Hand-over note after the visit to the regional purchasing office. It buys by open tender for police, fire and power-line crews. They want a six-rotor surveillance drone that carries a stabilised camera, 500 aircraft a year.

What the crews need:
- Wheelbase 1,500 mm, the class named in the tender.
- A 3 kg camera unit, and 30 minutes of hover with it on one battery.
- 10.4 kg ready to fly without the camera, so that one officer can carry it.
- The camera unit has an 80 mm base with four M3 screws on a 40 mm square. It hangs up to 270 mm below its mounting face and takes 12 V, 1.5 A.
- It travels in a patrol car. The largest piece must fit 650 x 650 x 560 mm, and nothing may be longer than 800 mm.
- One officer sets it up at night with at most one small hand tool. It must not go together in a way that flies wrongly, and no rotor may start while somebody is handling it.
- Rain to IP43, and landings at 3 g.
- Ground crews must be able to see it from below in the dark.
- The vehicles already carry chargers for 12-cell lithium packs, 44.4 V nominal.
- The buyer's own workshop must be able to change a crashed or worn-out drive without sending the aircraft back.

Price carries most of the marks in the tender. We should aim to make it for 4,000 euros without the camera, tooling included.

We have our usual resources: welding, machining, sheet metal, printing and assembly in house. Regular suppliers do forgings, castings, springs, laminating, plastics, rubber, gears, wire work, extrusions, circuit boards and coatings, and the catalogue houses supply the rest.

## Design

**1. Lift from six discs on a 1,500 mm circle**
- Six motors on this circle stand 750 mm apart. Large discs hover on less power, so I fill the room with 710 mm propellers. That leaves 40 mm between discs, or about 35 mm where the motors lean together.
- I expect 15.5 kg with the camera, so each rotor lifts 15.5 x 9.81 / 6 = 25 N.
- A flat 100 rpm/V motor limited to 20 A gives 9.55 / 100 x 20 = 1.9 N m. Hover needs about 0.8 N m. At the limit I expect about 55 N a rotor, 2.2 times the weight.
- It drives directly. A smaller geared motor would add six gearboxes to maintain. The thrust pulls along the shaft on the lower of two 6802 bearings. It is rated at some 0.8 kN static, of which about a quarter, 0.2 kN, may act that way.
- Each motor is canted 3 degrees about its arm. In hover this adds 25 x sin 3° x 0.75 = 1.0 N m of yaw to the 0.8 N m of reaction.

**2. A 2.2 m aircraft in a patrol car**
- Folding arms lose. From a joint 290 mm out, an arm reaches 513 mm to the pod's tip. Folded down it hits the ground, because the arms lie 430 mm up. Folded sideways it leaves the 650 mm square.
- So the arms pull out. An aluminium spigot enters a socket by 37 mm, and a hand-tightened M42 collar holds it. The connector mates in the same movement.
- Full thrust bends the joint with 55 N x 460 mm = 25 N m. That is 28 MPa in the 35 x 33 mm carbon tube and 32 MPa at the spigot's thinnest ring.
- A key pin and a code pin enter slots in the spigot. The code pin's angle differs with the turning sense, so an arm enters only a socket of its own sense.

**3. The battery lies where the arms want to cross**
- A straight spar through the hull would push the 78 mm high battery above or below the arms. Above, the lid grows by most of that height. Below, the battery takes the electronics' room.
- Instead, two 2 mm aluminium frames dip under the battery and join the two side sockets. They are weakest in the uprights beside the battery, 30 mm wide and 668 mm from the rotor. Full thrust gives 55 N x 668 mm = 37 N m there, on 2 x 2 x 30² / 6 = 600 mm³, so the stress is 61 MPa, against a yield near 240.
- The corner sockets bear on the stub's end and on a web 72 mm further in.

**4. A hull for 4,000 euros**
- A laid-up carbon hull would be lighter, but 500 a year means 500 lay-ups by hand. The cost aim decides for two mouldings in glass-filled nylon, 2 mm thick.
- Nylon is about ten times softer than aluminium, which is why the frames carry the side arms. The price is weight.

**5. Only the right propeller fits**
- Two dowels drive each propeller. They stand 23 mm apart on anticlockwise rotors and 19 mm on clockwise ones.
- The dowels stand 9.5 mm high and the knob's thread engages 9 mm. The knob therefore cannot bite while a wrong propeller rests on them.
- The M6 knob takes 3 N m from a pin spanner, the one tool: 3 / (0.2 x 0.006) = 2.5 kN. Wedge-lock washers hold it in either turning sense.

**6. Pods that breathe in the rain**
- A sealed pod would trap the heat of motor and controller. Air enters through three slots in the floor, which also drain it. A 103 mm disc covers the 90 mm mouth.
- Windings are varnished and controllers potted.
- A light board behind a lens under each pod shows the aircraft from below.
- Motor, seat and controller lift out as one unit once four screws are undone from below. Coiled leads in the neck give the slack to unplug it.

**7. A hatch that drops a battery in and keeps water out**
- The opening is 166 x 276 mm for a 127 x 191 mm pack. A 3 mm rim keeps water on the deck from running in, and a quarter-turn latch pulls the lid onto 4 mm foam.
- Wicked drains in the belly let out what still enters.

**8. A camera underneath, on fixed legs**
- Retracting legs would add two drives to an aircraft that is already heavy. Fixed legs leave 304 mm under the camera plate, which floats on eight silicone balls.
- A 3 g landing puts 228 N on each skid. At the leg's root that is 23 N m, or 37 MPa in the 25 x 22 mm carbon tube.

**9. Power that stays off until asked**
- One 12-cell, 17 Ah pack feeds a fused distribution board. Each arm carries a power pair, a throttle pair and a light pair inside its tube.
- Each throttle pair runs to its own plug on the flight controller, so one bad throttle contact stops one motor at most.
- The controller powers up with all throttles cut. A long press on a switch under the tail box starts a countdown of 20 seconds, which the buzzer sounds, and only its end frees them. The controller cuts them again after each landing, or when no start follows within 30 seconds.
- The radio's antenna leads run down inside the legs.

**Making**
- Moulded: both shells, lid, tail box, latch knob, pods, lenses, tee halves.
- Laser-cut sheet: frames, floors, tray, hangers and their strips, latch tongue, motor seats, plates, rain discs.
- Turned or milled: sockets, spigots, bands, hubs, carriers, knobs, leg roots, hinges.
- Die-cast and then threaded: collars. Extruded and sawn: heat sink. Sintered: antenna holders.
- Pressed or die-cut: rubber caps, neck seals, gasket, mat. Boards are etched and varnished.
- Bought: motors, controllers, propellers, carbon tubes, battery, avionics, connectors, dampers, fasteners.

**Assembly and service**
1. Fit inserts, radio, heat sink, camera mount and leg roots to the lower shell.
2. Join the side sockets with the frames on the bench, and bond them in. Add distribution board, flight controller and corner sockets.
3. Lay and plug in the leads, then screw in the floors.
4. Fit hinges, tail box and lid to the upper shell, and bond it on. Plug in the tail lead and fit the tray through the hatch.
5. Clamp in the legs. Bond a band on each stub.
6. Build the arms and plug them in, then fit the propellers.
7. Strap in the battery and plug it in last. Nothing is live before this.

**Check against the brief**
The model below still lacks six changes asked for here, and they hold up its release: the lighter parts, the catches on collars and knobs, a throttle cut that senses handling, the screened pods with narrower gaps, a finer drain in the tail box, and a charging plug that matches the vehicles' chargers.
- Wheelbase 1,500 mm: met.
- 3 kg camera: to be tested. The thrust I expect is 2.2 times the weight.
- Camera interface: met for screws, supply and height, with four M3 nuts on a 40 mm square, a 12 V, 1.5 A socket, and 304 mm for 270. The base reaches 40 mm aft of its centre. A socket 48 mm aft would touch it, so the socket sits 50 mm aft and leaves 2 mm. The fit is to be tested.
- 30 minutes: not shown. The sum gives 31 minutes, but on a hover power of 1.25 kW that I only estimate, and above 1.28 kW it fails. That power must be measured before release; if it is too high, weight must come off or the pack must grow. At 15.5 kg the pack must hold 1.25 kW x 0.5 h / 0.85 = 735 Wh. With 16 Ah, so 710 Wh, it would hover for only 29 minutes with 15% kept back. I therefore specify 17 Ah at the same weight and size: 44.4 x 17 = 755 Wh, and 755 x 0.85 / 1,250 = 0.51 h, or 31 minutes. Such cells cost more. At 10.4 kg plus the camera, hover takes about 1.25 x (13.4 / 15.5)^1.5 = 1.0 kW, and 590 Wh will do.
- 10.4 kg: missed. I estimate 12 kg plus 0.5 kg of leads. The moulded hull and its frames are the trade for price. Shells and frames weigh only about 1.2 kg, so a carbon hull alone can't shed 2.1 kg. Arms, fittings and battery must be lightened too, and all of it costed; if that breaks the price, the buyer must be asked which need leads.
- Patrol car: met. The body with legs is 580 x 570 x 502 mm, an arm about 560 mm and a propeller 710 mm long.
- One small tool: met, a pin spanner.
- No wrong assembly: met for arms and propellers on the wrong rotor, by pins and dowels. Missed for a collar or knob left loose, which must still be caught by eye. Each needs a catch that snaps in by itself and holds arm or propeller even on a loose thread; its strength is to be worked out.
- No rotor starting in the hand: missed once the throttles are free, to be tested before that. It rests on the flight controller's throttle cut. The switch is reached between the discs, so a press that freed the throttles at once would leave the officer's arm among them; the countdown gives 20 seconds to step clear. Once the throttles are free, only distance protects, until the controller cuts them again. For up to 30 seconds a start command could thus turn the rotors beside somebody who has stepped back in. Until take-off, the controller must also cut them when its inertial sensors feel the aircraft being handled; how light a touch they feel is to be tested.
- IP43: to be tested on hull and arms, missed by the pods, which are open for cooling. Their slots must be screened, and the gaps at the turning bell narrowed, all to under 1 mm; the 87 mm bell now leaves 1.5 mm in the 90 mm mouth. Such a pod must be tested for spray, draining, rubbing and heat at full thrust. The tail box misses too: its open 2 mm drain lets in the 1 mm test wire, so it must be screened or made finer than that. The lid bows between its ends, so the foam there may keep only 0.7 mm of squeeze. Spray-test the first mouldings.
- 3 g landing: leg tubes calculated, whole aircraft to be tested.
- Seen from below: lights fitted, range to be tested.
- 44.4 V chargers: met for cell count and voltage. The charging plug is still to be matched to theirs.
- Workshop repair: met. Arms and drives come out without opening the hull.
- 4,000 euros: not costed. Parts, labour and each aircraft's share of the tooling must be added up before release. The moulded hull and pods, laser-cut frames and bought tubes serve it.
- Weak spot, vibration: an arm tube gives 3 x 70 GPa x 15,400 mm⁴ / (460 mm)³ = 33 N/mm. With 0.57 kg at its end that is 38 Hz on a rigid hull, and I estimate 19 to 28 Hz on this one. Hover is near 33 Hz, so the rotors pass these modes at take-off and in descent. At 10.4 kg without the camera, hover would fall to 33 x √(10.4 / 15.5) = 27 Hz, right among them, so the lightened arms' modes must be worked out anew and kept off hover speed. Battery and camera on their soft mounts may add modes near hover itself. Clearing the top speed of 52 Hz would need nearly twice the tube's stiffness even on a rigid hull. I buy balanced motors and propellers instead, and this needs a flight test.

design.py (build123d, millimetres) builds the pieces and their assembly, and ends with product, the parts list, where each made piece names the folder of its shop programs. Its other words: bodies: what moves as one, the first standing still; joins: how the copies of a body hold; joints: a tree, each at 0 in the pose drawn; after: joints that move first; holds_by: the pair that keeps a setting, or hand, or load; stops: copies that meet at the end of a range; cables: drawn only; order: each copy with the way it comes from, and how far; show: about six seconds of the product at work; comes_out: pulls right out; slings: cloth or cord fast to two bodies; bends: pressed aside as the other moves; carries: the load of its use; yearly: how many are made in a year; spec: the ratings, loads, sizes and flows of such a product; drives: what moves each axis; tools: tool points with their payload; balances: it walks, flies, swims or balances. Part 1 of 4:

FILE: design.py
"""Six-rotor surveillance aircraft. x runs along the side arms, the nose is at -y."""

from functools import cache
from math import acos, cos, degrees, hypot, pi, radians, sin, sqrt, tan

from build123d import *


# ---- Layout. Heights in body and pods count from the arm plane.
ARM_HEIGHT = 430
ROTOR_RADIUS = 750
ARMS = 6
CANT = 3  # each motor is tilted about its arm, so that its thrust adds to its rotor's yaw
HANDS = [(-1) ** k for k in range(ARMS)]  # 1: the rotor turns anticlockwise
PROP_ANGLES = (93, 90, 86, 82, 90, 88)
DRAFT = 1
TAP_DRILL = {2.5: 2.05, 3: 2.5, 4: 3.3, 6: 5}
CLEARANCE = {2.2: 2.5, 2.5: 2.9, 3: 3.4, 4: 4.5}
PILOT_HOLE, SCREW_BOSS = 1.75, 5  # for 2.2 mm thread-forming screws
PRESS = {2: 0.02, 3: 0.03}  # of ISO 2338 pins in reamed aluminium

WALL = 2
COVE, CREASE_COVE, RIB_COVE = WALL / 2, 1.5, 0.5  # radii in the mouldings' inside corners: between walls, behind the deck's crease, and at ribs, bosses, seats and the belly's blunt creases
HULL = [  # z, half width, half length, fullness of the plan, shift toward the nose
    (-98, 85, 155, 10, 0), (-92, 91, 162.5, 10.5, 2), (-84, 94, 168.5, 10.5, 4), (-70, 96.5, 173.5, 9, 4), (-55, 99, 178.5, 8, 3.5),
    (-42, 104, 182.5, 7, 3), (-30, 112, 186, 5.8, 2), (-20, 122, 189, 4.7, 1), (-10, 131, 191, 4, 0), (0, 134, 193, 3.8, 0),
    (10, 131, 191, 4, 0), (20, 121, 185, 4.4, 0), (29, 111, 177, 5, 0), (37, 104, 168, 5.8, 0), (44, 98, 158, 6.4, 0)]
BELLY, DECK = HULL[0][0], HULL[-1][0]
BILGE = BELLY + WALL
STUB_ROOT, STUB_SHOULDER, STUB_NECK = (90, 33), (217, 30), (236, 22)  # distance from the centre, radius
STUB_END, STUB_BLEND = 280, 20
STUB_FLOAT = 1.5  # the moulding may be that much long or short at each stub: a gap at the socket's shoulder, and slots for the side sockets' key pins; epoxy fills both
CHINE_X, CHINE_ANGLE = 84, 50  # bevel along the belly's sides
HATCH, COAMING = (166, 276, 28), 3  # width, length, corner; height of its rim
LEDGE_SIDE, LEDGE_END, LEDGE_ROWS, LEDGE_X = 86, 160, (-100, -40, 40, 100), 45  # ribs under the floors; those at the sides end in screw posts
LEDGE_POST, LEDGE_CORE, LEDGE_INSERT = 7.4, 38, 6
RIB, SADDLE = 1.3, 208  # a web across each corner stub carries its socket's tail
LIP_H, LIP_ROOT, LIP_TIP, LIP_DEPTH = 4, (2.2, 3.9), (2.8, 3.8), 24  # the lower shell's lip laps inside the upper; its faces lie that far within the outline
DRAINS, DRAIN_HOLE = [(x, y) for x in (-55, 55) for y in (-146, 27, 146)], 8  # in the belly; they also vent hull and barometer

# ---- Two frames carry the side arms' bending under the battery
FRAME_Y, FRAME_T, FRAME_RIB = 16, 2, (116, 5)  # their inner faces; length and height of the ribs that they are bonded between
FRAME_EDGE = [  # x and z, from the hanger strip along the hull to the battery
    (84, -93.5), (91, -84), (96, -55), (100, -42), (104, -35), (112, -27), (121, -23.5), (150, -22.5), (153, -27), (176, -27), (179, -21.5), (214, -20.5), (222, -15),
    (222, 15), (214, 20.5), (121, 23.5), (96, 23.5), (67, -10)]
FRAME_WINDOWS = [(93, -6, 18, 20), (126, 0, 32, 28), (165, 0, 32, 26)]  # x, z, length, height
FRAME_WAY, FRAME_WAY_X, FRAME_WAY_Z, FRAME_BORE = 20, 29, -71, 16  # five cable ways in a row, and their grommets' bore
FRAME_SCREWS, FRAME_SCREW_X = (24, 16), 204
FRAME_FOOT, FRAME_PLAY = 61, 0.25  # the foot's sloping ends drop between two lugs, which centre the frame

# ---- Lid, hinges, latch
LID = [(-160, 49, 2.5), (-120, 49.8, 6), (-40, 51.5, 8), (60, 53.5, 8), (157, 55.5, 6.5)]  # y, height of the edge, crown
LID_W, LID_NOSE, LID_TAIL, LID_CORNER, LID_WALL = 204, -156, 153, 36, 2
LID_RIB_X, LID_RIB_NOSE, LID_RIB_Z = 69, -125, 34  # ribs that keep the lid down on its gasket between hinges and latch
LID_CROSS_Y = (-70, 50)  # cross ribs, which tie those to the ribs that run from hinges and latch
GASKET_IN, GASKET_W, GASKET_T, GASKET_SQUEEZE = WALL + COVE, 6, 4, 1.5  # soft foam, 15 kPa
HINGE_X, HINGE_Y, HINGE_Z = 51, -164, 45
HINGE_SEAT, HINGE_TOP, HINGE_W, HINGE_HALF = 36, 48, 22, 7
HINGE_PIN, HINGE_EYE, HINGE_SLOT, HINGE_CLEAR = 2, 2.1, 10.6, 4  # the slot's floor lies HINGE_CLEAR under the pin
LEAF_W, LEAF_L, LEAF_T, LEAF_R = 10, 15.5, 2, HINGE_TOP - HINGE_Z
LEAF_SCREW_AT, LEAF_SCREWS, LEAF_PILOT = 12, 5.2, 5.2  # from the pin, apart, and their holes' depth in the lid
LEAF_UNDER = HINGE_Z - LEAF_R
HINGE_SCREWS, HINGE_THREAD = [(-8, 3.5), (8, 3.5)], 5.5
LATCH_Y, LATCH_SEAT, LATCH_BOSS = 127, 63, 13
LATCH_KNOB, LATCH_OFFSET, LATCH_H, LATCH_FOOT = (28, 29, 4), 6, 6, (1.8, 2.5)  # its foot is set back: by how much, how high
LATCH_SLOT = (18, 6, 8, 0.6)  # in its top: length, width, place, depth
LATCH_STEM, LATCH_FLATS, LATCH_REACH, TONGUE_HUB, TONGUE_W, TONGUE_T = 7.8, 6, 26, 14, 7, 2.5
LATCH_PLAY, LATCH_FLOAT = 0.1, 0.2  # over and under the lid's boss
LATCH_GLAND = (11.8, 1.1)  # O-ring 8 x 1.5
CAM_Y, CAM_T, CAM_RUN, CAM_RISE = 146, 2, 11, 4.5  # a ramp under the deck draws the lid onto its gasket
DETENT, CAM_LUG, OPEN_LUG = (1.2, 0.5), 3, (-14, 12)  # the gasket holds the tongue behind a ridge (run, height) and against a lug; the lid's lug stops it open (x, length)
LID_STOP_X, LID_TRAVEL = 30, DETENT[1] + 0.1  # as the tongue rides over the ridge, the lid sinks into its gasket until two ribs meet the coaming
TONGUE_Z = DECK - WALL - CAM_RISE
LATCH_LENGTH = LATCH_SEAT + LATCH_PLAY - TONGUE_Z
LATCH_SINK, LATCH_SEAL = 3.5, (3.2, 7, 0.5)  # a nylon washer seals the screw's way through the knob

# ---- Receiver box at the tail
BOX_SEAT, BOX_SEAM, BOX_WALL, BOX_PEDESTAL = 30, 47, 2.2, 188
BOX_FOOT, BOX_RIM, BOX_ROOF = (50, 160.5, 214), (54, 160, 225), (51, 172, 224)  # width, from y, to y
BOX_TOP, BOX_SLOPE, BOX_CORNER, BOX_BEVEL = 68, 9, 4, 2.2
BOX_BAND, BOX_LEDGE = 3, 0.8  # the cap's rim, and the bevel above it
BOX_LAP, BOX_TONGUE = 2, 1  # the base's tongue laps inside that rim, in sealant
BOX_SCREWS, CAP_SCREWS, CAP_POST = [(-18.5, 170), (18.5, 170)], [(-17, 206), (17, 206)], 57
BOX_CABLE, BOX_WAY, STANDPIPE, TAIL_LEAD = (0, 170), 10, (13, 5), 3.5  # the way passes the lead's plug; its grommet seals on the lead, in a standpipe
RECEIVER, RECEIVER_Y = (30, 22, 10), 188
BOX_DRAIN, BOX_DRAIN_D = (9.5, 202), 2  # in the overhang
SWITCH_AT, SWITCH_D, SWITCH_L = (0, 205), 8, 9  # safety switch under the overhang, M8 x 0.75

# ---- Inside the hull
FLOOR_Z, FLOOR_T, FLOOR_OPENING, FLOOR_GAP, DRIVER_WAY = -52, 1.5, 133, 0.2, 8
FLOOR_TOP = FLOOR_Z + FLOOR_T
NOSE_WINDOW, NOSE_WINDOW_Y = (110, 34, 14), -152
CORNER_WAY, SIDE_WAY = 168, 83.5  # where the arms' harnesses go down, from the centre
GROMMET_HOLE, WAY_THROAT = 14, 12  # the floors' ways are open to the edge, so that the floors go in past the harnesses
WAYS = [Rot(Z=k * 360 / ARMS) * Pos(CORNER_WAY, 0) for k in (4, 5, 1, 2)]
BATTERY = (127, 191, 78)  # 12-cell 17 Ah lithium polymer pack
TRAY_W, TRAY_T, TRAY_STOP, TRAY_STOP_W, TRAY_SCREWS = 162, 1.5, 10, 100, (150, 60)
TRAY_FLARE, TRAY_FLARE_ANGLE = 11, 30  # the stops lean outward, to catch the pack
GUIDE_GAP, GUIDE_W, GUIDE_H, GUIDE_FLARE, GUIDE_ANGLE = 1.5, 44, 41.5, 25, 40  # a wall on each side keeps the pack off the frames' edges, and flares out to the hatch's width
TRAY_L, TRAY_WINDOW, TRAY_GRID, MAT_T = BATTERY[1] + 3, (44, 44, 10), 58, 1.5
TRAY_WALLS = [  # end stops and side guides: turn, inner face, width, height of the knee, the flare's length and angle
    (90, TRAY_L / 2, TRAY_STOP_W, TRAY_STOP, TRAY_FLARE, TRAY_FLARE_ANGLE), (0, BATTERY[0] / 2 + GUIDE_GAP, GUIDE_W, GUIDE_H, GUIDE_FLARE, GUIDE_ANGLE)]
TRAY_TOP = FLOOR_TOP + TRAY_T
BATTERY_Z = TRAY_TOP + MAT_T
STRAP_W, STRAP_T, STRAP_Y = 20, 1.5, 45
INLET_Y, INLET, INLET_PITCH, INLET_SCREWS = -118, (30, 16), 14, 42  # at the nose, 300 mm from the compass
INLET_NOSE, INLET_PIN, INLET_LEADS = (26, 12, 10), 6, -10
BOARD, BOARD_Y, BOARD_T, BOARD_SCREWS, BOARD_BOSS = (130, 128), 87, 2, (80, 96), 5
BOARD_Z, BOARD_LEAD, BOARD_INLET = BILGE + BOARD_BOSS, 4.4, 46  # plated holes for the 8 AWG leads; the board's +y points to the nose
OUTLET_X, OUTLET_ROWS, SIGNAL_STEP = 2 * FRAME_WAY_X, (-32, 1, 34), 14  # on the board: tail, side and nose arms
SERVICE = {"5 V A": (-32, -60), "5 V B": (-23, -60), "tail box": (-9, -52), "tail lead": (2, -52), "radio": (14, -47), "payload": (26, -59), "voltage": (30, 60)}
CONTROLLER, CONTROLLER_Y, CONTROLLER_PADS, PAD_T = (70, 44, 16), -47, (54, 30), 3
THROTTLE_PITCH = 8  # three plugs on each side of the flight controller
RADIO, RADIO_Y, RADIO_SCREWS, RADIO_PAD, RADIO_EAR = (62, 50, 20), -101, (71.5, 36), (50, 36), 2.5
BELLY_WAY, BELLY_LEADS = (-50, 4), 4.4
STAY_L, STAY_D, EYELET_T = 275, 1.5, 0.5  # cords that hold the open lid, from the tray's front screws to the lid
STAY_X, STAY_FOOT, STAY_HEAD = TRAY_SCREWS[0] / 2, Vector(-TRAY_SCREWS[1] / 2, TRAY_TOP), Vector(-35, HINGE_Z)  # y and z of their eyelets
TO_FOOT, TO_HEAD = (end - Vector(HINGE_Y, HINGE_Z) for end in (STAY_FOOT, STAY_HEAD))
LID_OPEN = round(degrees(acos((TO_FOOT.length ** 2 + TO_HEAD.length ** 2 - STAY_L ** 2) / (2 * TO_FOOT.length * TO_HEAD.length))) - TO_FOOT.get_angle(TO_HEAD))

# ---- Belly: heat sink and payload mount
FINS, FIN_PITCH, FIN_T, FIN_H, SINK_BASE, SINK_L = 15, 6.5, 1.5, 15, 3, 50
HANGER_X, HANGER_ROWS, HANGER_PITCH = 75, (-91, 44), 70
HANGER_H, HANGER_T, HANGER_POST, HANGER_BAR, HANGER_THREAD = 47, 10, 8, 4.5, 8
HANGER_RELIEF = (12, 1.5)  # scallops leave a pad under each damper and post
STRIP_W, STRIP_EDGE, STRIP_T = 16, 5, 2  # inside the belly, under the hangers' screws
DAMPER_PITCH, DAMPER_D, DAMPER_H, DAMPER_NECK = 23, 17, 14.5, 6.5
PLATE_T, PLATE_WAIST, PLATE_Y = 2.5, (36, 24), sum(HANGER_ROWS) / 2
PLATE_Z = BELLY - HANGER_H + HANGER_BAR + DAMPER_H
GIMBAL_SQUARE, GIMBAL_HOLE, GIMBAL_Y = 40, 30, -16
PAYLOAD_SOCKET, PAYLOAD_SOCKET_Y, PAYLOAD_SCREWS = (62, 16, 12), 34, 52  # 2 mm clear of the camera's 80 mm base

# ---- Arm joint; lengths count outward from the socket's mouth
JOINT = 290
SOCKET_DEPTH, SOCKET_D, SOCKET_BORE, SOCKET_WEB, SOCKET_WAY = 48, 39.7, 36, 4, 21
CORNER_TAIL, SIDE_TAIL, SIDE_FLATS = (86, 37), (103, 27), 49  # a socket's whole length and its tail's bore; length of the square that the frames take
THREAD_D, THREAD_PITCH, THREAD_L = 42, 1.5, JOINT - STUB_END - STUB_FLOAT  # M42 x 1.5
BAND_D, BAND_BORE, BAND_L, BAND_LIP = 47, 2 * STUB_NECK[1] + 0.1, 7, 1  # binds both shells on the socket, under the collar
SPIGOT_L, SPIGOT_D, SPIGOT_BORE, FLANGE_D, FLANGE_T, SLEEVE_END = 37, 35.95, 30.5, 40, 4, 40
SEAL_AT, SEAL_GROOVE = -5, (32.6, 2.5)  # greased O-ring 32 x 2, squeezed 15%; the collar draws it in
KEY_D, KEY_AT, KEY_TIP, KEY_L, CODE_L = 3, -26, 15.85, 6, 4  # two pins in each socket enter the spigot before the contacts meet
KEY_ANGLE, CODE_ANGLE, KEYWAY = 180, {1: 300, -1: 330}, (3.1, 13)  # the key also pins socket to lower shell; the code pin admits one hand of arm; width and length of their slots
RIVET_D, RIVET_HOLE, RIVET_AT, POD_RIVET = 3, 3.1, 32, 16  # from below; they clock the pod, and the spigot's hole sets the cant
INSERT_D, INSERT_L, CONTACT_X, CONTACT_Y, CONTACT_PAIR = 31.5, 9, 9, 6, 3  # connector inserts
INSERT_SCREW_R, INSERT_ANGLES, INSERT_SINK, SET_SCREW = 13, (45, 215), 3, (13.7, 4)  # each fits one way only, and unscrews; the set screw's tip radius and length
COLLAR_BACK, COLLAR_NOSE, COLLAR_R, COLLAR_NOSE_R, COLLAR_RIB_R, COLLAR_RIBS = -17.5, 12, 25.3, 19.6, 26.9, 8
COLLAR_THREAD, COLLAR_RELIEF, COLLAR_RUNOUT, COLLAR_BORE, COLLAR_RIM = (-7.5, -1), BAND_D + 0.6, THREAD_D + 0.6, 35.6, 2.5
COLLAR_BEAD = (18.7, 0.7)  # round the nose
DRAG_AT, DRAG_GROOVE = 7.5, (37.4, 2.15)  # O-ring 35 x 1.5
TUBE_D, TUBE_WALL, GLUE = 35, 1, 0.15
SLEEVE_D = TUBE_D - 2 * TUBE_WALL - 2 * GLUE

# ---- Pod, round the motor's axis. It is moulded apart from its tube
POD_WALL, POD_BLEND = 1.6, 18
POD_COVE = POD_WALL / 2  # in its inside corners
POD_TOP = [(53, 0), (52.2, 9), (49.6, 17), (44, 25), (33, 32)]  # radius, height
POD_BOTTOM = [(53, 0), (52.2, 8), (49.5, 16.5), (44.5, 23.5), (36, 28), (27, 29.5)]  # radius, depth
NECK = [  # distance from the motor, half width, height, depth
    (112, 17.5, 17.5, 17.5), (97, 18.4, 17.6, 18.7), (82, 21, 17.8, 21.4), (67, 25.5, 18, 24.4),
    (52, 32, 18.2, 26.4), (37, 39.5, 18.3, 27), (22, 44, 18.3, 26)]
NECK_END, POD_PLUG = NECK[0][0], 32
POD_RIM, POD_LIP, POD_MOUTH, POD_FLOOR = 21, 23, 45, -28
POST_R, POST_D, POST_BORE, POST_TOP, POST_HEAD = 36, 9.4, 6.2, 1, 2.5
LIMITER, LIMITER_PRESS = (3.2, 4.5, POST_HEAD), 0.04  # a knurled brass sleeve in each post takes its screw's preload
SEAT_T, SEAT_HUB, SEAT_HOLE, SEAT_SPOKE = 3, 24, 20, 12
ESC, ESC_TOP, ESC_SCREWS, ESC_EAR, ESC_FINS = (54, 36, 13), -2, 64, 5, (9, 4.5, 3, 4)  # grooves between its fins: count, pitch, width, depth
LEAD_PLUG, PHASE_PLUG, PLUG_NOSE, PLUG_Z = (18, 6.5, 12), (12, 5.5, 9), 5, -10.5
SLACK_R, SLACK_STEP, SLACK_TURNS = 13.5, 9, 2  # the controller's leads lie coiled in the neck, so that the drive lifts out to its plug
NECK_SEAL, NECK_SEAL_WALL, NECK_SEAL_WEB = (34.4, 33.4, 8), 2, 3  # a tapered silicone cup shuts the tube behind the pod: diameters and length
NECK_SEAL_AT, NECK_SEAL_R, LEAD_GRIP = -NECK_END - POD_PLUG, 9, 0.2  # its holes are that much smaller than the leads
POWER_LEAD, SIGNAL_LEAD, PAIR_ANGLE = 3.5, 1.5, 14
LIGHT_D, LIGHT_T, LIGHT_Z, LIGHT_SCREWS, LIGHT_WINDOW = 38, 1.6, -20.6, 29, 20
LENS_TOP, LENS_BOTTOM, LENS_H, LENS_WALL, LENS_SCREWS = 31, 24, 9, 1.5, 44
LENS_TONGUE_R, LENS_TONGUE_W, LENS_TONGUE_Z, LENS_STEP = 43, 30, (-3, 4), 30  # the tongue shines outward
LENS_DRAIN, LENS_DRAIN_PITCH = (8, 3), 30  # a slot at the low side of either cant lets out the rain that comes through the pod's window
LENS_STEP_LEAN = 5  # of the step in its rim, where the mould's halves shut on each other
LENS_GATE, GATE_POCKET = 5, (2.2, 6, 0.6)  # the width of its gate, on the tongue's rim, and the pocket in the pod that clears the vestige
VENT_R, VENT_W, VENT_ARC, VENT_ANGLES = 33.3, 3.6, 54, (90, 180, 270)  # the motor draws air through the floor and past the controller; rain drains there
TUBE_L = ROTOR_RADIUS - NECK_END - JOINT - FLANGE_T

# ---- Motor, 8108 size: 36 slots, 42 poles, 6802 bearings
MOTOR_Z, MOTOR_R, MOTOR_H, MOTOR_SCREWS, BELL_SCREWS = POST_TOP + SEAT_T, 43.5, 28, 36, 23
SLOTS, POLES, SHAFT_D, BEARING_D, BEARING_W, BEARING_Z = 36, 42, 15, 24, 5, (4, 16)
BEARING_PRESS, PHASE_Y, PHASE_X, PHASE_Z = 0.01, (8, 11, 14), 27, 3

# ---- Rotor head and propeller
DISC_D, DISC_T = 103, 2
HUB_D, HUB_H, CARRIER_H, FLUTE_R, FLUTE_DEPTH, FLUTE_LAND = 32, 6.5, 10, 4, 1.2, 3.5
HUB_PILOT, HUB_NOSE, HUB_SINK, FIT = (10, 4), (10, 8), 3.7, 0.05  # diameter and length
DOWEL_D, DOWEL_L, DOWEL_HOLE, DOWEL_PITCH = 3, 16, 3.1, {1: 23, -1: 19}  # each hand has its own pitch
CARRIER_LEAD, CARRIER_SEAT, CARRIER_BORE, CARRIER_PILOT = 1.5, HUB_NOSE[1] + 0.5, 7, 3
PROP_T, PROP_SCREWS, PROP_BORE, PROP_DIMPLE = 4.5, 20, 10, (28, 1.6)
CLAMP_D, CLAMP_T, CLAMP_BORE, CLAMP_NOTCH = 30, 2, 8, (2.5, 1)
KNOB_D, KNOB_STEM, KNOB_H, KNOB_FLARE, SPANNER_HOLE = 16, 10, 13, 6.5, (2, 2.5)
KNOB_THREAD, KNOB_PITCH, KNOB_THREAD_L = 6, 1, 12  # M6, tightened to 3 N m with a pin spanner: 2.5 kN
LOCK_WASHER, KEEPER = (6.5, 10.8, 1.8), (5.9, 7.7, 0.5)  # wedge-lock pair to DIN 25201, and the nylon ring that keeps it on the knob's shank
KNOB_BITE = DOWEL_L - HUB_H - 0.5  # less than the dowels stand out: the knob can't reach its thread until the carrier is home
DISC_Z = MOTOR_Z + MOTOR_H
HUB_Z = DISC_Z + DISC_T
CARRIER_Z = HUB_Z + HUB_H
PROP_Z = CARRIER_Z + CARRIER_H
WASHER_Z = PROP_Z + PROP_T + CLAMP_T
KNOB_Z = WASHER_Z + LOCK_WASHER[2]
KNOB_SHANK = KNOB_Z - CARRIER_Z - HUB_NOSE[1] + KNOB_BITE
BLADE = [  # 28 x 9.2 inch: radius, y of leading and trailing edge, their heights, thickness, share of the flat root
    (-35, 14, -14, 2.25, 2.25, 4, 1), (34, 14, -14, 2.25, 2.25, 4, 1), (50, 15, -20, 3.2, -2.5, 4, 0.5),
    (68, 18, -33, 5, -11, 4, 0.1), (92, 21.5, -40, 7, -15, 4, 0), (125, 23.5, -41, 7.8, -12, 3.8, 0),
    (165, 23.5, -39, 7.5, -7.5, 3.4, 0), (205, 22.5, -35, 7.2, -4, 3, 0), (245, 20.5, -30, 7, -1.3, 2.7, 0),
    (285, 17.5, -24, 7, 1, 2.3, 0), (320, 13.5, -18, 7.2, 3.2, 1.9, 0), (342, 8, -14, 8, 5.8, 1.6, 0),
    (355, -3, -12, 9.3, 8.8, 1.2, 0)]
BLADE_ROOT, BLADE_STATIONS, CAMBER = 4, 40, 0.035
BLADE_EDGE = 0.6

# ---- Legs; lengths count up the leg from the skid's axis
TRACK, LEG_LEAN, LEG_PAD = 540, 15.5, -34
LEG_D, LEG_WALL, SKID_D, SKID_WALL, SKID_L = 25, 1.5, 18, 1.5, 562
CAP_D, CAP_L, CAP_END, CAP_GROOVES, CAP_GRIP = 24, 29, 4, (7, 16), 0.8
TEE_WALL, TEE_L, TEE_H, TEE_STOP, TEE_GAP, GUSSET = 2.5, 66, 47, 12, 0.4, (30, 44)
SKID_BOLTS, LEG_BOLTS, BOLT_HOLE = (-23, 23), (20, 35), 4.2
SKID_BARREL, LEG_BARREL, BARREL_THREAD = 22, 28, 10  # barrel nuts that pass both walls of their tube
LEG_L = (ARM_HEIGHT + LEG_PAD - CAP_D / 2) / cos(radians(LEG_LEAN))
PAD_X = TRACK / 2 - LEG_L * sin(radians(LEG_LEAN))
ROOT_PLAN = [(21, -14), (21, 14), (10, 25), (-2, 25), (-40, 6), (-40, -6), (-2, -25), (10, -25)]
ROOT_UNDER, ROOT_END, ROOT_D, ROOT_TOE = -8, -22, 30, (-16, 35)
ROOT_EAR, ROOT_PINCH, ROOT_SLIT, ROOT_RELIEF = (22, 12), (-18, 0, -16), 2.5, 1.5  # the collar is a clamp: reach and width of its ear, its screw, its two saw cuts
ROOT_STOP, ROOT_BOSS, ROOT_KEY = 9, (32, 13), 6  # the socket runs on into a pilot through the shell, where a pin clocks the tube
ROOT_SCREWS, ROOT_GRIP, ROOT_SINK, BACKING_T = [(4, -19.5), (4, 19.5), (-24, -7), (-24, 7)], 5, 8, 5  # driven from below
JACK_THREAD, JACK_PITCH, JACK_TAIL, JACK_L = 6, 0.75, 7, 22  # the antenna's jack is screwed into the socket's floor
JACK_BORE, COAX_PLUG = (3.7, 4), (6, 22)  # the plug stands out of the socket, to be gripped
COAX_R, COAX_STEP, COAX_TURNS = 10, 10, 3  # its lead lies coiled in the leg, so that the leg draws off to the plug
HOLDER_AT, HOLDER_L, HOLDER_WALL, HOLDER_EAR, HOLDER_SLIT = 109, 27, 1.8, (-16.5, 4, 13), 1
ANTENNA, ANTENNA_X, ANTENNA_Z, ANTENNA_GRIP = (13, 15, 100), 207, 38, 14
COAX_AT, COAX_HOLE = 128, 6  # passes the lead's MMCX plug

UP = (Align.CENTER, Align.CENTER, Align.MIN)
DOWN = (Align.CENTER, Align.CENTER, Align.MAX)


# ======== Curves and outer bodies

def row_at(rows, x):
    """The row at x, on curves through the rows that never overshoot them."""
    i = max(k for k in range(len(rows) - 1) if rows[k][0] <= x)
    step = rows[i + 1][0] - rows[i][0]
    t = (x - rows[i][0]) / step

    def slope(k, j):
        p, q = ((rows[n + 1][j] - rows[n][j]) / (rows[n + 1][0] - rows[n][0]) for n in (max(k - 1, 0), min(k, len(rows) - 2)))
        return 2 * p * q / (p + q) if p * q > 0 else 0

    return [(1 - t) ** 2 * ((1 + 2 * t) * rows[i][j] + t * step * slope(i, j))
            + t * t * ((3 - 2 * t) * rows[i + 1][j] + (t - 1) * step * slope(i + 1, j)) for j in range(len(rows[0]))]


def half_section(points):
    """A face through (radius, z) points, to revolve about Z."""
    return Face(Wire.make_polygon([(r, 0, z) for r, z in points]))


def circle_of(diameter, count=4, start=45):
    return [(diameter / 2 * cos(radians(start + 360 * i / count)), diameter / 2 * sin(radians(start + 360 * i / count))) for i in range(count)]


def corners(width, length, y=0):
    return [(i * width / 2, y + j * length / 2) for i in (-1, 1) for j in (-1, 1)]


def at_height(points, z):
    return [(x, y, z) for x, y in points]


def radial(angle, radius, z):
    """A place on a bore, with Z pointing away from its axis."""
    return Rot(Z=angle) * Pos(radius, 0, z) * Rot(Y=90)


def inside_corners(shape, where=lambda point: True, room=False):
    """The edges at which a piece's faces meet in a hollow, chosen by their middles; of the room inside a piece, the edges that leave such corners."""
    normals, found = {}, []
    for face in shape.faces():
        for edge in face.edges():
            if where(edge @ 0.5):
                normal = face.normal_at(edge @ 0.5)
                if edge in normals and normal.cross(normals[edge]).dot(edge % 0.5) * (1 if room else -1) > sin(radians(12)):
                    found.append(edge)
                normals[edge] = normal
    return found


def keyed(width, height, grow=0):
    """A plug's outline: one end has its corners cut off."""
    with BuildSketch() as sketch:
        Rectangle(width + 2 * grow, height + 2 * grow)
        chamfer(vertices().group_by(Axis.X)[-1], height / 4)
    return sketch.face()


def rounded(width, length, corner, grow=0, at=(0, 0, 0)):
    with BuildSketch() as sketch:
        RectangleRounded(width + 2 * grow, length + 2 * grow, corner + grow)
    return Pos(*at) * sketch.face()


def plan(half_width, half_length, fullness):
    """The hull's outline: a superellipse."""
    turns = [pi / 2 + 2 * pi * i / 40 for i in range(40)]
    reach = [(abs(cos(t)) ** fullness + abs(sin(t)) ** fullness) ** (-1 / fullness) for t in turns]
    points = [(half_width * r * cos(t), half_length * r * sin(t)) for t, r in zip(turns, reach)]
    return Face(Wire([Edge.make_spline(points, periodic=True, parameters=list(range(41)))]))


def hull(side, wall=0):
    """The +X side of the body's upper (1) or lower half (-1) with its three blended stubs; with a wall, the room inside."""
    sections = []
    for i, (z, half_width, half_length, fullness, shift) in enumerate(HULL):
        below, above = HULL[max(i - 1, 0)], HULL[min(i + 1, len(HULL) - 1)]
        across, along = (wall * hypot(1, (above[k] - below[k]) / (above[0] - below[0])) for k in (1, 2))
        sections.append(Pos(0, -shift, z) * plan(half_width - across, half_length - along, fullness))
    with BuildPart() as stub:
        with BuildSketch(Plane.XZ):
            outline = [(x, r - wall) for x, r in ((STUB_END + wall, STUB_NECK[1]), STUB_NECK, STUB_SHOULDER, STUB_ROOT)]
            Polygon((STUB_ROOT[0], 0), (STUB_END + wall, 0), *outline, align=None)
            fillet(vertices().filter_by_position(Axis.X, STUB_SHOULDER[0], STUB_NECK[0]), 8)
        revolve(axis=Axis.X)
    with BuildPart() as body:
        loft(sections)
        split(bisect_by=Plane.YZ)
        with Locations([Rot(Z=k * 360 / ARMS) * Rot(X=90 + 90 * side) for k in (-1, 0, 1)]):
            add(stub)
        flank = faces().sort_by(SortBy.AREA)[-1]
        fillet([e for e in flank.edges() if e.bounding_box().size.Z > 5 and e.center().X > 20], STUB_BLEND + wall)
        split(bisect_by=Plane.XY, keep=Keep.TOP if side > 0 else Keep.BOTTOM)
    return body.part


def seam(inset, z):
    """The outline of the shells' parting, that far inside it; the stubs run on without their necks."""
    _, half_width, half_length, fullness, _ = row_at(HULL, 0)
    (root, wide), (shoulder, narrow) = STUB_ROOT, STUB_SHOULDER
    end = wide + (narrow - wide) * (STUB_END - root) / (shoulder - root)
    with BuildSketch() as sketch:
        add(plan(half_width - inset, half_length - inset, fullness))
        with PolarLocations(0, ARMS):
            Polygon((root, inset - wide), (STUB_END, inset - end), (STUB_END, end - inset), (root, wide - inset), align=None)
        fillet([v for v in vertices() if hypot(v.X, v.Y) < shoulder and abs(v.X) > 1], STUB_BLEND + inset)
    return Pos(Z=z) * sketch.face()


def pod(side, wall=0):
    """The barrel with its blended neck, for the half on that side; with a wall, the room inside."""
    rows = POD_TOP if side > 0 else POD_BOTTOM
    curve = Edge.make_spline([(r, 0, -z) for r, z in rows[:0:-1]] + [(r, 0, z) for r, z in rows])
    points = [curve @ (i / 16) + (curve % (i / 16)).cross(Vector(0, 1, 0)) * wall for i in range(17)]
    points = [(p.X, p.Z) for p in points]
    with BuildPart() as body:
        with BuildSketch(Plane.XZ):
            with BuildLine():
                Spline(points)
                Polyline(points[-1], (0, points[-1][1]), (0, points[0][1]), points[0])
            make_face()
        revolve(axis=Axis.Z)
        for x, half_width, height, depth in NECK:
            with BuildSketch(Plane.YZ.offset(-x)):
                Ellipse(half_width - wall, (height if side > 0 else depth) - wall - 0.001)
        loft()
        barrel = faces().filter_by(GeomType.REVOLUTION).sort_by(SortBy.AREA)[-1]
        fillet([e for e in barrel.edges() if e.geom_type == GeomType.BSPLINE and e.center().X < 0], POD_BLEND + wall)
    return body.part


@cache
def crown(depth=0, half_width=LID_W / 2 + 2):
    """All that lies under the lid's top face, or that far under it."""
    with BuildPart() as body:
        for y, edge, rise in LID:
            with BuildSketch(Plane.XZ.offset(-y)):
                with BuildLine():
                    ThreePointArc((-half_width, edge - depth), (0, edge + rise - depth), (half_width, edge - depth))
                    Polyline((half_width, edge - depth), (half_width, depth), (-half_width, depth), (-half_width, edge - depth))
                make_face()
        loft()
    return body.part


def root_plan(grow=0):
    with BuildSketch() as sketch:
        Polygon(*ROOT_PLAN, align=None)
        fillet(vertices(), 5)
        if grow:
            offset(amount=grow)
    return sketch.face()


def box_section(size, z, inset=0, slope=0):
    width, start, end = size
    with BuildSketch() as sketch:
        Rectangle(width - 2 * inset, end - start - 2 * inset)
        chamfer(vertices(), BOX_CORNER - inset * (2 - sqrt(2)))
        fillet(vertices(), 1.2)
    return Pos(0, (start + end) / 2, z) * Rot(X=-slope) * sketch.face()


def rib(length, depth):
    """A drafted rib that hangs from z = 0 and runs along +X."""
    lean = depth * tan(radians(0.6))
    return Solid.make_loft([Wire.make_polygon([(-grow, -RIB / 2 - grow, z), (length, -RIB / 2 - grow, z), (length, RIB / 2 + grow, z), (-grow, RIB / 2 + grow, z)])
                            for z, grow in ((0, 0), (-depth, lean))], ruled=True)


def saddles(side):
    """The webs across the +X corner stubs of the upper (1) or lower shell (-1)."""
    span = 3 * STUB_ROOT[1]
    with BuildPart() as web:
        add(Pos(SADDLE, -span / 2) * Rot(Z=90) * rib(span, span / 2))
        Cylinder(STUB_NECK[1] - WALL, 2 * STUB_END, rotation=(0, 90, 0), mode=Mode.SUBTRACT)
    return [Rot(Z=k * 360 / ARMS) * Rot(X=90 + 90 * side) * web.part for k in (-1, 1)]


# ======== Body

def latch_cam():
    """Seen from the nose: ramp, ridge, the tongue's seat and the lug that stops it."""
    under, half, (run, ridge) = DECK - WALL, TONGUE_W / 2, DETENT
    with BuildPart() as cam:
        with BuildSketch(Plane.XZ.offset(-CAM_Y)):
            Polygon((-half - run - CAM_RUN, under), (-half - run, TONGUE_Z - ridge), (-half, TONGUE_Z), (half, TONGUE_Z), (half + 0.05, TONGUE_Z - CAM_LUG),
                    (half + CAM_LUG, TONGUE_Z - CAM_LUG), (half + 2 * CAM_LUG, under), align=None)
        extrude(amount=CAM_T, both=True)
        with BuildSketch(Pos(0, CAM_Y, under)):
            Rectangle(4 * CAM_RUN, CAM_T)
        extrude(amount=-2 * CAM_RISE, taper=DRAFT, mode=Mode.INTERSECT)
    return cam.part


def make_upper_shell():
    def form(wall):
        with BuildPart() as pedestal:  # under the receiver box
            extrude(rounded(BOX_FOOT[0] - 2, 40, 5, -wall, (0, BOX_PEDESTAL - 20, BOX_SEAT - wall)), 24 - wall, (0, 0, -1), taper=-3)
            split(bisect_by=Plane.YZ)
        with BuildPart() as seats:  # of receiver box and hinges
            extrude(rounded(BOX_RIM[0] + 1, 60, 1, wall, (0, BOX_RIM[1] + 29.5, BOX_SEAT - wall)), 20, taper=-DRAFT)
            extrude(rounded(HINGE_W + 2, 30, 1, wall, (HINGE_X, HINGE_Y + LEAF_L - 14, HINGE_SEAT - wall)), 14, taper=-DRAFT)
            fillet([e for seat in solids() for e in seat.edges().group_by(Axis.Z)[0]], RIB_COVE + wall)
        with BuildPart() as body:
            add(hull(1, wall))
            add(pedestal)
            if wall:  # the deck's underside
                extrude(rounded(4 * STUB_END, 4 * STUB_END, 1, 0, (0, 0, DECK - wall)), 10, mode=Mode.SUBTRACT)
                fillet(faces().sort_by(Axis.Z)[-1].edges().sort_by(SortBy.LENGTH)[-1], CREASE_COVE)
            add(seats, mode=Mode.SUBTRACT)
        return body.part

    with BuildPart() as openings:
        extrude(rounded(*HATCH, 0, (0, 0, DECK + COAMING)), COAMING + WALL, (0, 0, -1), taper=-DRAFT)
        with Locations([(s * HINGE_X + x, HINGE_Y + y, HINGE_SEAT) for s in (-1, 1) for x, y in HINGE_SCREWS]):
            Cylinder(CLEARANCE[2.5] / 2, WALL, align=DOWN)
        with Locations(at_height(BOX_SCREWS, BOX_SEAT)):
            Cylinder(CLEARANCE[2.2] / 2, WALL, align=DOWN)
        with Locations((*BOX_CABLE, BOX_SEAT)):
            Cylinder(BOX_WAY / 2, WALL, align=DOWN)
    with BuildPart() as coaming:  # on a strip of the deck, which takes its fillet
        extrude(rounded(*HATCH, 2 * WALL, (0, 0, DECK)), -WALL / 2)
        extrude(rounded(*HATCH, WALL, (0, 0, DECK)), COAMING)
        fillet(inside_corners(coaming.part), COVE)
    with BuildPart() as room:
        add(form(WALL))
        fillet(inside_corners(room.part, lambda p: COVE < p.X < HATCH[0] / 2 and p.Z > BOX_SEAT - 2 * WALL, room=True), COVE)  # round the seats
        add(saddles(1), mode=Mode.SUBTRACT)
    outside = form(0)
    with BuildPart() as part:
        add(outside)
        add(room, mode=Mode.SUBTRACT)
        fillet(inside_corners(part.part, lambda p: hypot(p.X, p.Y) > SADDLE - RIB), RIB_COVE)  # at the webs
        mirror(about=Plane.YZ)
        add(coaming)
        add(openings, mode=Mode.SUBTRACT)
        add(latch_cam())
    return part.part


def hanger_posts():
    return [(s * HANGER_X, y + t * HANGER_PITCH / 2) for s in (-1, 1) for y in HANGER_ROWS for t in (-1, 1)]


def floor_posts():
    return [(s * LEDGE_SIDE, y) for y in LEDGE_ROWS for s in (-1, 1)]


def make_lower_shell():
    posts = floor_posts()[1::2]
    ledges = [Pos(x, y, FLOOR_Z) for x, y in posts] + [Pos(LEDGE_X, s * LEDGE_END, FLOOR_Z) * Rot(Z=90 * s) for s in (-1, 1)]
    channels = [Pos(FRAME_RIB[0] / 2, s * (FRAME_Y + FRAME_T / 2) + t * (FRAME_T / 2 + RIB / 2 + GLUE), BILGE + FRAME_RIB[1]) * Rot(Z=180) for s in (-1, 1) for t in (-1, 1)]
    pads = [Rot(Z=a) * Pos(PAD_X, 0, LEG_PAD) for a in (0, 180)]

    def form(wall):
        with BuildPart() as body:
            add(hull(-1, wall))
            with Locations(Pos(CHINE_X, 0, BELLY) * Rot(Y=-CHINE_ANGLE) * Pos(Z=wall)):
                Box(60, 2 * STUB_END, 12, align=DOWN, mode=Mode.SUBTRACT)
            extrude(pads[0] * Pos(Z=wall) * root_plan(1.5 - wall), 23 - wall, (0, 0, 1), taper=-4)
        return body.part

    def off_channels(p):
        """The frames' feet stand in the channels, and epoxy fills their corners."""
        return p.X > FRAME_FOOT + 2 * WALL or abs(abs(p.Y) - FRAME_Y - FRAME_T / 2) > FRAME_T / 2 + RIB

    with BuildPart() as ribs:  # bottom, ledges and posts for the floors, channels and lugs for the frames
        extrude(rounded(2 * STUB_END, 2 * STUB_END, 1, 0, (0, 0, BILGE)), -2 * WALL)
        add([place * rib(25, FLOOR_Z - BELLY) for place in ledges] + [place * rib(FRAME_RIB[0], FRAME_RIB[1] + 1) for place in channels])
        with Locations(at_height(posts, FLOOR_Z)):
            Cone(LEDGE_POST / 2 + 0.5, LEDGE_POST / 2, FLOOR_Z - BELLY, align=DOWN)
        with BuildSketch(*[Plane.XZ.offset(s * (FRAME_Y + FRAME_T / 2)) for s in (-1, 1)]):
            with Locations((FRAME_FOOT + FRAME_PLAY, BILGE)):
                Polygon((0, 0), (2.4, 0), (2.3, 1.5), (1.2, 1.5), align=None)
        extrude(amount=FRAME_T, both=True)
    with BuildPart() as rim:  # thickened inward, to carry the lip
        extrude(rounded(3 * STUB_END, 3 * STUB_END, 1), -LIP_DEPTH)
        loft([seam(LIP_ROOT[1], 0), seam(LIP_ROOT[1] + 0.3, -LIP_DEPTH)], ruled=True, mode=Mode.SUBTRACT)
        with PolarLocations(STUB_NECK[0], ARMS):
            Box(STUB_END, 2 * STUB_ROOT[1], 3 * LIP_DEPTH, align=(Align.MIN, Align.CENTER, Align.CENTER), mode=Mode.SUBTRACT)
    with BuildPart() as room:
        add(form(WALL))
        add(rim, mode=Mode.SUBTRACT)
        add(ribs, mode=Mode.SUBTRACT)
        add(saddles(-1), mode=Mode.SUBTRACT)
    with BuildPart() as lip:
        loft([seam(LIP_ROOT[0], 0), seam(LIP_TIP[0], LIP_H)], ruled=True)
        loft([seam(LIP_ROOT[1], 0), seam(LIP_TIP[1], LIP_H)], ruled=True, mode=Mode.SUBTRACT)
        with PolarLocations(SADDLE - RIB, ARMS):
            Box(STUB_END, 4 * STUB_ROOT[1], 3 * LIP_H, align=(Align.MIN, Align.CENTER, Align.CENTER), mode=Mode.SUBTRACT)
        split(bisect_by=Plane.YZ)
    with BuildPart() as studs:  # bosses for the distribution board's inserts
        with Locations(at_height(corners(*BOARD_SCREWS, BOARD_Y)[2:], BILGE)):
            Cone(4.1, 4, BOARD_BOSS, align=UP)
            Cylinder(2, BOARD_BOSS, align=UP, mode=Mode.SUBTRACT)
    with BuildPart() as openings:  # window for the radio's heat pad, screw holes, cable way, drains
        with BuildSketch(Plane.XY.offset(BELLY)):
            with Locations((0, RADIO_Y)):
                RectangleRounded(RADIO_PAD[0] + 1, RADIO_PAD[1] + 1, 3.5)
            with Locations(hanger_posts() + corners(*RADIO_SCREWS, RADIO_Y)):
                Circle(CLEARANCE[3] / 2)
            with Locations(BELLY_WAY):
                Circle(GROMMET_HOLE / 2)
            with Locations(DRAINS):
                Circle(DRAIN_HOLE / 2)
        with BuildSketch(*pads):
            Circle(ROOT_BOSS[0] / 2 + GLUE)
            with Locations(ROOT_SCREWS):
                Circle(CLEARANCE[4] / 2)
        extrude(amount=WALL)
        with Locations(at_height(floor_posts(), FLOOR_Z)):  # the posts are cored under their inserts
            Cylinder(2, LEDGE_INSERT, align=DOWN)
            Cone(1.55, 1.9, LEDGE_CORE, align=DOWN)
        with BuildSketch():  # for the sockets' key pins
            with PolarLocations(JOINT + KEY_AT, ARMS):
                Circle(RIVET_HOLE / 2)
            with PolarLocations(JOINT + KEY_AT, 2):
                SlotCenterToCenter(2 * STUB_FLOAT, RIVET_HOLE)
        extrude(amount=-2 * STUB_NECK[1])
    outside = form(0)
    with BuildPart() as part:
        add(outside)
        add(room, mode=Mode.SUBTRACT)
        add(studs)
        fillet(inside_corners(part.part, off_channels), RIB_COVE)
        add(lip)
        mirror(about=Plane.YZ)
        add(openings, mode=Mode.SUBTRACT)
    return part.part


def frame_ways():
    return [(i * FRAME_WAY_X, FRAME_WAY_Z) for i in range(-2, 3)]


def frame_screws():
    return [(s * FRAME_SCREW_X + x, z) for s in (1, -1) for x, z in corners(*FRAME_SCREWS)]

def make_frame():
    """Lies flat as cut: its y is the hull's z. The tray rests on it, and it rests on the legs' backing plates."""
    half = [(FRAME_FOOT, BILGE), (FRAME_FOOT + 2, FRAME_EDGE[0][1]), *FRAME_EDGE, (FRAME_EDGE[-1][0], FLOOR_TOP)]
    with BuildPart() as part:
        with BuildSketch():
            Polygon(*half, *[(-x, z) for x, z in half[::-1]], align=None)
            fillet(vertices().filter_by_position(Axis.Y, FLOOR_TOP - 1, DECK), 3)
            for x, z, length, height in FRAME_WINDOWS:
                with Locations((x, z), (-x, z)):
                    RectangleRounded(length, height, 8, mode=Mode.SUBTRACT)
            with Locations(frame_ways()):
                Circle(FRAME_WAY / 2, mode=Mode.SUBTRACT)
            with Locations(frame_screws()):
                Circle(CLEARANCE[4] / 2, mode=Mode.SUBTRACT)
        extrude(amount=FRAME_T)
    return part.part


def leaf_screws():
    return [(s * HINGE_X + t * LEAF_SCREWS / 2, HINGE_Y + LEAF_SCREW_AT) for s in (-1, 1) for t in (-1, 1)]


def make_lid():
    seal = GASKET_IN + GASKET_W / 2
    leaves = [(s * HINGE_X, HINGE_Y + LEAF_SCREW_AT) for s in (-1, 1)]
    bore, foot, gland = LATCH_STEM / 2 + 0.15, LATCH_SEAT + LATCH_PLAY - LATCH_LENGTH + LATCH_FLOAT, LATCH_SEAT - LATCH_GLAND[1]
    stays = [(s * STAY_X, STAY_HEAD.X, STAY_HEAD.Y) for s in (-1, 1)]
    clear = DECK + COAMING + LID_TRAVEL
    with BuildPart() as room:  # deep in the hatch, shallow over its coaming
        with BuildSketch(Plane.XY.offset(LID_RIB_Z)):
            Rectangle(2 * LID_RIB_X, HATCH[1] - 2 * WALL)
        extrude(amount=clear - LID_RIB_Z, taper=-DRAFT / 2)
        with Locations((0, 0, clear)):
            Box(LID_W, -2 * LID_NOSE, 20, align=UP)
    with BuildPart() as grid:
        with BuildSketch(Plane.XY.offset(LID_RIB_Z)):  # two ribs from side to side
            with Locations([(0, y) for y in LID_CROSS_Y]):
                Rectangle(HATCH[0] + 2 * seal, RIB - 0.3)
        extrude(amount=30, taper=-0.6)
        with BuildSketch(Plane.XY.offset(LID_RIB_Z)):  # one from each hinge
            with Locations([(s * (HINGE_X + LEAF_SCREWS / 2), leaves[0][1]) for s in (-1, 1)]):
                Rectangle(RIB - 0.3, LATCH_Y + 2 - leaves[0][1], align=(Align.CENTER, Align.MIN))
        extrude(amount=30, taper=-0.6)
        add(room, mode=Mode.INTERSECT)
    with BuildPart() as ribs:
        with BuildSketch(Plane.XY.offset(DECK + GASKET_T - GASKET_SQUEEZE)):  # presses on the gasket
            add(rounded(*HATCH, seal + 0.7))
            add(rounded(*HATCH, seal - 0.7), mode=Mode.SUBTRACT)
        extrude(amount=20, taper=-0.6)
        add(grid)
        with BuildSketch(Plane.XY.offset(LID_RIB_Z)):  # two along the sides
            with Locations([(s * LID_RIB_X, LID_RIB_NOSE) for s in (-1, 1)]):
                Rectangle(RIB - 0.3, LATCH_Y + 2 - LID_RIB_NOSE, align=(Align.CENTER, Align.MIN))
        extrude(amount=30, taper=-0.6)
        with BuildSketch(Pos(0, LATCH_Y, foot + 1)):  # one across, through the latch's bearing
            Rectangle(2 * LID_RIB_X, RIB - 0.2)
        extrude(amount=25, taper=-0.6)
        with BuildSketch(Pos(0, LID_CROSS_Y[1], foot + 1)):  # one keeps that bearing upright
            Rectangle(RIB - 0.3, LATCH_Y - LID_CROSS_Y[1], align=(Align.CENTER, Align.MIN))
        extrude(amount=25, taper=-0.6)
        with BuildSketch(Pos(OPEN_LUG[0], LATCH_Y - TONGUE_W / 2 - 0.03, TONGUE_Z - TONGUE_T)):  # stops the open latch
            Rectangle(RIB - 0.3, OPEN_LUG[1], align=(Align.CENTER, Align.MAX))
        extrude(amount=30, taper=-0.6)
        with BuildSketch(Pos(0, LATCH_Y, clear)):  # two keep the gasket from being crushed
            with GridLocations(2 * LID_STOP_X, 0, 2, 1):
                Rectangle(RIB - 0.3, HATCH[1] / 2 + WALL - LATCH_Y, align=(Align.CENTER, Align.MIN))
        extrude(amount=20, taper=-0.6)
        with BuildSketch(Plane.XY.offset(LEAF_UNDER + LEAF_T)):  # bosses for the hinge leaves
            with Locations(leaves):
                SlotCenterToCenter(LEAF_SCREWS, SCREW_BOSS)
        extrude(amount=10, taper=-DRAFT)
        with BuildSketch(Plane.XY.offset(HINGE_TOP + GLUE)):  # a second rib ties each to the gasket's rib
            with Locations([(s * (HINGE_X - LEAF_SCREWS / 2), leaves[0][1]) for s in (-1, 1)]):
                Rectangle(RIB - 0.2, -HATCH[1] / 2 - seal - leaves[0][1], align=(Align.CENTER, Align.MIN))
        extrude(amount=5, taper=-DRAFT)
        with Locations(stays):
            Cone(SCREW_BOSS / 2, SCREW_BOSS / 2 + 0.2, 12, align=UP)
            Cylinder(PILOT_HOLE / 2, 7, align=UP, mode=Mode.SUBTRACT)
        add(crown(LID_WALL / 2), mode=Mode.INTERSECT)
    with BuildPart() as boss:  # bearing of the latch
        revolve(half_section([(0, foot), (LATCH_BOSS / 2 - 0.3, foot), (LATCH_BOSS / 2, gland - 3), (LATCH_BOSS / 2 + 1, gland - 2), (LATCH_BOSS / 2 + 1, LATCH_SEAT), (0, LATCH_SEAT)]))
    with BuildPart() as hole:  # with the gland for its O-ring
        revolve(half_section([(0, foot), (bore + 0.2, foot), (bore, gland), (LATCH_GLAND[0] / 2, gland), (LATCH_GLAND[0] / 2, LATCH_SEAT), (0, LATCH_SEAT)]))
    with BuildPart() as part:
        add(crown())
        add(crown(LID_WALL, LID_W / 2 + 2.5), mode=Mode.SUBTRACT)
        extrude(rounded(LID_W, LID_TAIL - LID_NOSE, LID_CORNER, 0, (0, (LID_TAIL + LID_NOSE) / 2, DECK)), 30, mode=Mode.INTERSECT)
        add(ribs)
        fillet(inside_corners(part.part), RIB_COVE)
        with Locations(at_height(leaf_screws(), LEAF_UNDER + LEAF_T)):
            Cylinder(PILOT_HOLE / 2, LEAF_PILOT, align=UP, mode=Mode.SUBTRACT)
        with Locations((0, LATCH_Y)):
            add(boss)
            add(hole, mode=Mode.SUBTRACT)
    return part.part


def make_gasket():
    with BuildPart() as part:
        with BuildSketch():
            add(rounded(*HATCH, GASKET_IN + GASKET_W))
            add(rounded(*HATCH, GASKET_IN), mode=Mode.SUBTRACT)
        extrude(amount=GASKET_T)
    return part.part


def make_hinge_block():
    """Origin: on the seat, under the pin."""
    pin, height = HINGE_Z - HINGE_SEAT, HINGE_TOP - HINGE_SEAT
    with BuildPart() as part:
        with BuildSketch(Plane.XZ):
            Rectangle(HINGE_W, height, align=(Align.CENTER, Align.MIN))
            fillet(vertices().group_by(Axis.Y)[-1], 1.5)
            with Locations((0, pin - HINGE_CLEAR)):
                RectangleRounded(HINGE_SLOT, height, 1.6, align=(Align.CENTER, Align.MIN), mode=Mode.SUBTRACT)
        extrude(amount=HINGE_HALF, both=True)
        with Locations((0, 0, pin)):
            Cylinder((HINGE_PIN - PRESS[HINGE_PIN]) / 2, HINGE_W, rotation=(0, 90, 0), mode=Mode.SUBTRACT)
        with Locations(HINGE_SCREWS):
            Cylinder(2.5 / 2, HINGE_THREAD, align=UP, mode=Mode.SUBTRACT)
            Cylinder(TAP_DRILL[2.5] / 2, HINGE_THREAD + 1.5, align=UP, mode=Mode.SUBTRACT)
    return part.part


def leaf_outline():
    with BuildSketch() as sketch:
        Circle(LEAF_R)
        with Locations((0, -LEAF_R)):
            Rectangle(LEAF_L, LEAF_T, align=(Align.MIN, Align.MIN))
        fillet(vertices().filter_by_position(Axis.X, 1, LEAF_R).filter_by_position(Axis.Y, 1 - LEAF_R, -0.5), 2.1)
    return sketch.face()


def make_hinge_leaf():
    """The pin lies along Z; two screws hold the tail under the lid."""
    with BuildPart() as part:
        extrude(leaf_outline(), LEAF_W / 2, both=True)
        Hole(HINGE_EYE / 2)
        with Locations(Plane.XZ), Locations([(LEAF_SCREW_AT, s * LEAF_SCREWS / 2) for s in (-1, 1)]):
            Hole(CLEARANCE[2.2] / 2)
    return part.part


def make_latch_knob():
    """Origin: on the lid's boss."""
    back, foot = LATCH_FOOT
    with BuildPart() as part:
        extrude(rounded(*LATCH_KNOB, 0, (0, LATCH_OFFSET, foot)), LATCH_H - foot, taper=3)
        fillet(edges().group_by(Axis.Z)[-1], 1)
        with BuildSketch(Pos(0, LATCH_SLOT[2], LATCH_H)):
            SlotOverall(*LATCH_SLOT[:2])
        extrude(amount=-LATCH_SLOT[3], taper=30, mode=Mode.SUBTRACT)
        extrude(rounded(*LATCH_KNOB, -back, (0, LATCH_OFFSET, 0)), foot, taper=-3)
        with BuildSketch():  # cored out round the hub
            add(rounded(*LATCH_KNOB, -back - 1.5, (0, LATCH_OFFSET, 0)))
            SlotCenterPoint((0, -LATCH_OFFSET), (0, 0), LATCH_BOSS - 1, mode=Mode.SUBTRACT)
        extrude(amount=LATCH_H - WALL, taper=3, mode=Mode.SUBTRACT)
        Cone(LATCH_STEM / 2 - 0.2, LATCH_STEM / 2, LATCH_LENGTH + TONGUE_T - 0.3, align=DOWN)  # short of the washer, which clamps the tongue
        with Locations([(s * (LATCH_FLATS / 2 + 2), 0, -LATCH_LENGTH) for s in (-1, 1)]):
            Box(4, LATCH_STEM, TONGUE_T, align=DOWN, mode=Mode.SUBTRACT)
        with Locations((0, 0, LATCH_H)):
            Cylinder(LATCH_SEAL[1] / 2 + 0.2, LATCH_SINK, align=DOWN, mode=Mode.SUBTRACT)
            Cone(1.85, 1.6, LATCH_H + LATCH_LENGTH + TONGUE_T, align=DOWN, mode=Mode.SUBTRACT)
    return part.part


def make_latch_tongue():
    with BuildPart() as part:
        with BuildSketch() as hole:
            Circle(LATCH_STEM / 2)
            Rectangle(LATCH_FLATS + 0.3, 2 * LATCH_STEM, mode=Mode.INTERSECT)
        with BuildSketch():
            Circle(TONGUE_HUB / 2)
            SlotCenterPoint((0, (LATCH_REACH - TONGUE_W / 2) / 2), (0, 0), TONGUE_W)
            fillet(vertices().filter_by_position(Axis.Y, 1, TONGUE_HUB / 2), 2)
        extrude(amount=TONGUE_T)
        extrude(hole.sketch, TONGUE_T, mode=Mode.SUBTRACT)
    return part.part


def make_receiver_base():
    floor, tip = BOX_SEAT + BOX_WALL, BOX_SEAM + BOX_LAP
    with BuildPart() as part:
        loft([box_section(BOX_FOOT, BOX_SEAT), box_section(BOX_RIM, BOX_SEAM)])
        loft([box_section(BOX_RIM, BOX_SEAM, BOX_WALL - BOX_TONGUE), box_section(BOX_RIM, tip, BOX_WALL - BOX_TONGUE + 0.05)])
        loft([box_section(BOX_FOOT, floor, BOX_WALL - 0.1), box_section(BOX_RIM, BOX_SEAM, BOX_WALL), box_section(BOX_RIM, tip, BOX_WALL - 0.05)], ruled=True, mode=Mode.SUBTRACT)
        with Locations(at_height(BOX_SCREWS, BOX_SEAT)):
            Cone(SCREW_BOSS / 2 + 0.1, SCREW_BOSS / 2, 7.5, align=UP)
            Cylinder(PILOT_HOLE / 2, 6, align=UP, mode=Mode.SUBTRACT)
        with Locations(at_height(CAP_SCREWS, BOX_SEAT)):
            Cone(4.2, 3.8, CAP_POST - BOX_SEAT, align=UP)
            Cone(2.8, 2.4, CAP_POST - BOX_SEAT - WALL, align=UP, mode=Mode.SUBTRACT)
            Cylinder(CLEARANCE[2.2] / 2, CAP_POST - BOX_SEAT, align=UP, mode=Mode.SUBTRACT)
        with Locations((*BOX_CABLE, BOX_SEAT)):
            Cone(STANDPIPE[0] / 2, STANDPIPE[0] / 2 - 0.2, BOX_WALL + STANDPIPE[1], align=UP)
            Cone(BOX_WAY / 2, BOX_WAY / 2 + 0.1, BOX_WALL + STANDPIPE[1], align=UP, mode=Mode.SUBTRACT)
        with Locations((*SWITCH_AT, BOX_SEAT)):
            Cylinder(SWITCH_D / 2 + 0.15, BOX_WALL, align=UP, mode=Mode.SUBTRACT)
        with Locations((*BOX_DRAIN, BOX_SEAT)):
            Cylinder(BOX_DRAIN_D / 2, BOX_WALL, align=UP, mode=Mode.SUBTRACT)
    return part.part


def make_receiver_cap():
    band, lap, rebate = BOX_SEAM + BOX_BAND, BOX_SEAM + BOX_LAP + GLUE, BOX_WALL - BOX_TONGUE - GLUE
    with BuildPart() as room:
        loft([box_section(BOX_RIM, BOX_SEAM, rebate), box_section(BOX_RIM, lap, rebate + 0.05)])
        loft([box_section(BOX_RIM, lap, BOX_WALL + BOX_LEDGE / 2), box_section(BOX_ROOF, BOX_TOP - BOX_BEVEL - 1, BOX_WALL, BOX_SLOPE),
              box_section(BOX_ROOF, BOX_TOP - BOX_WALL, BOX_BEVEL + 1.3, BOX_SLOPE)], ruled=True)
        with Locations(at_height(CAP_SCREWS, CAP_POST)):
            Cone(SCREW_BOSS / 2, SCREW_BOSS / 2 + 0.2, BOX_TOP - CAP_POST, align=UP, mode=Mode.SUBTRACT)
    with BuildPart() as part:
        loft([box_section(BOX_RIM, BOX_SEAM), box_section(BOX_RIM, band, 0.05), box_section(BOX_RIM, band + BOX_LEDGE, BOX_LEDGE),
              box_section(BOX_ROOF, BOX_TOP - BOX_BEVEL, 0, BOX_SLOPE), box_section(BOX_ROOF, BOX_TOP, BOX_BEVEL, BOX_SLOPE)], ruled=True)
        add(room, mode=Mode.SUBTRACT)
        with Locations(at_height(CAP_SCREWS, CAP_POST)):
            Cylinder(PILOT_HOLE / 2, 7, align=UP, mode=Mode.SUBTRACT)
    return part.part
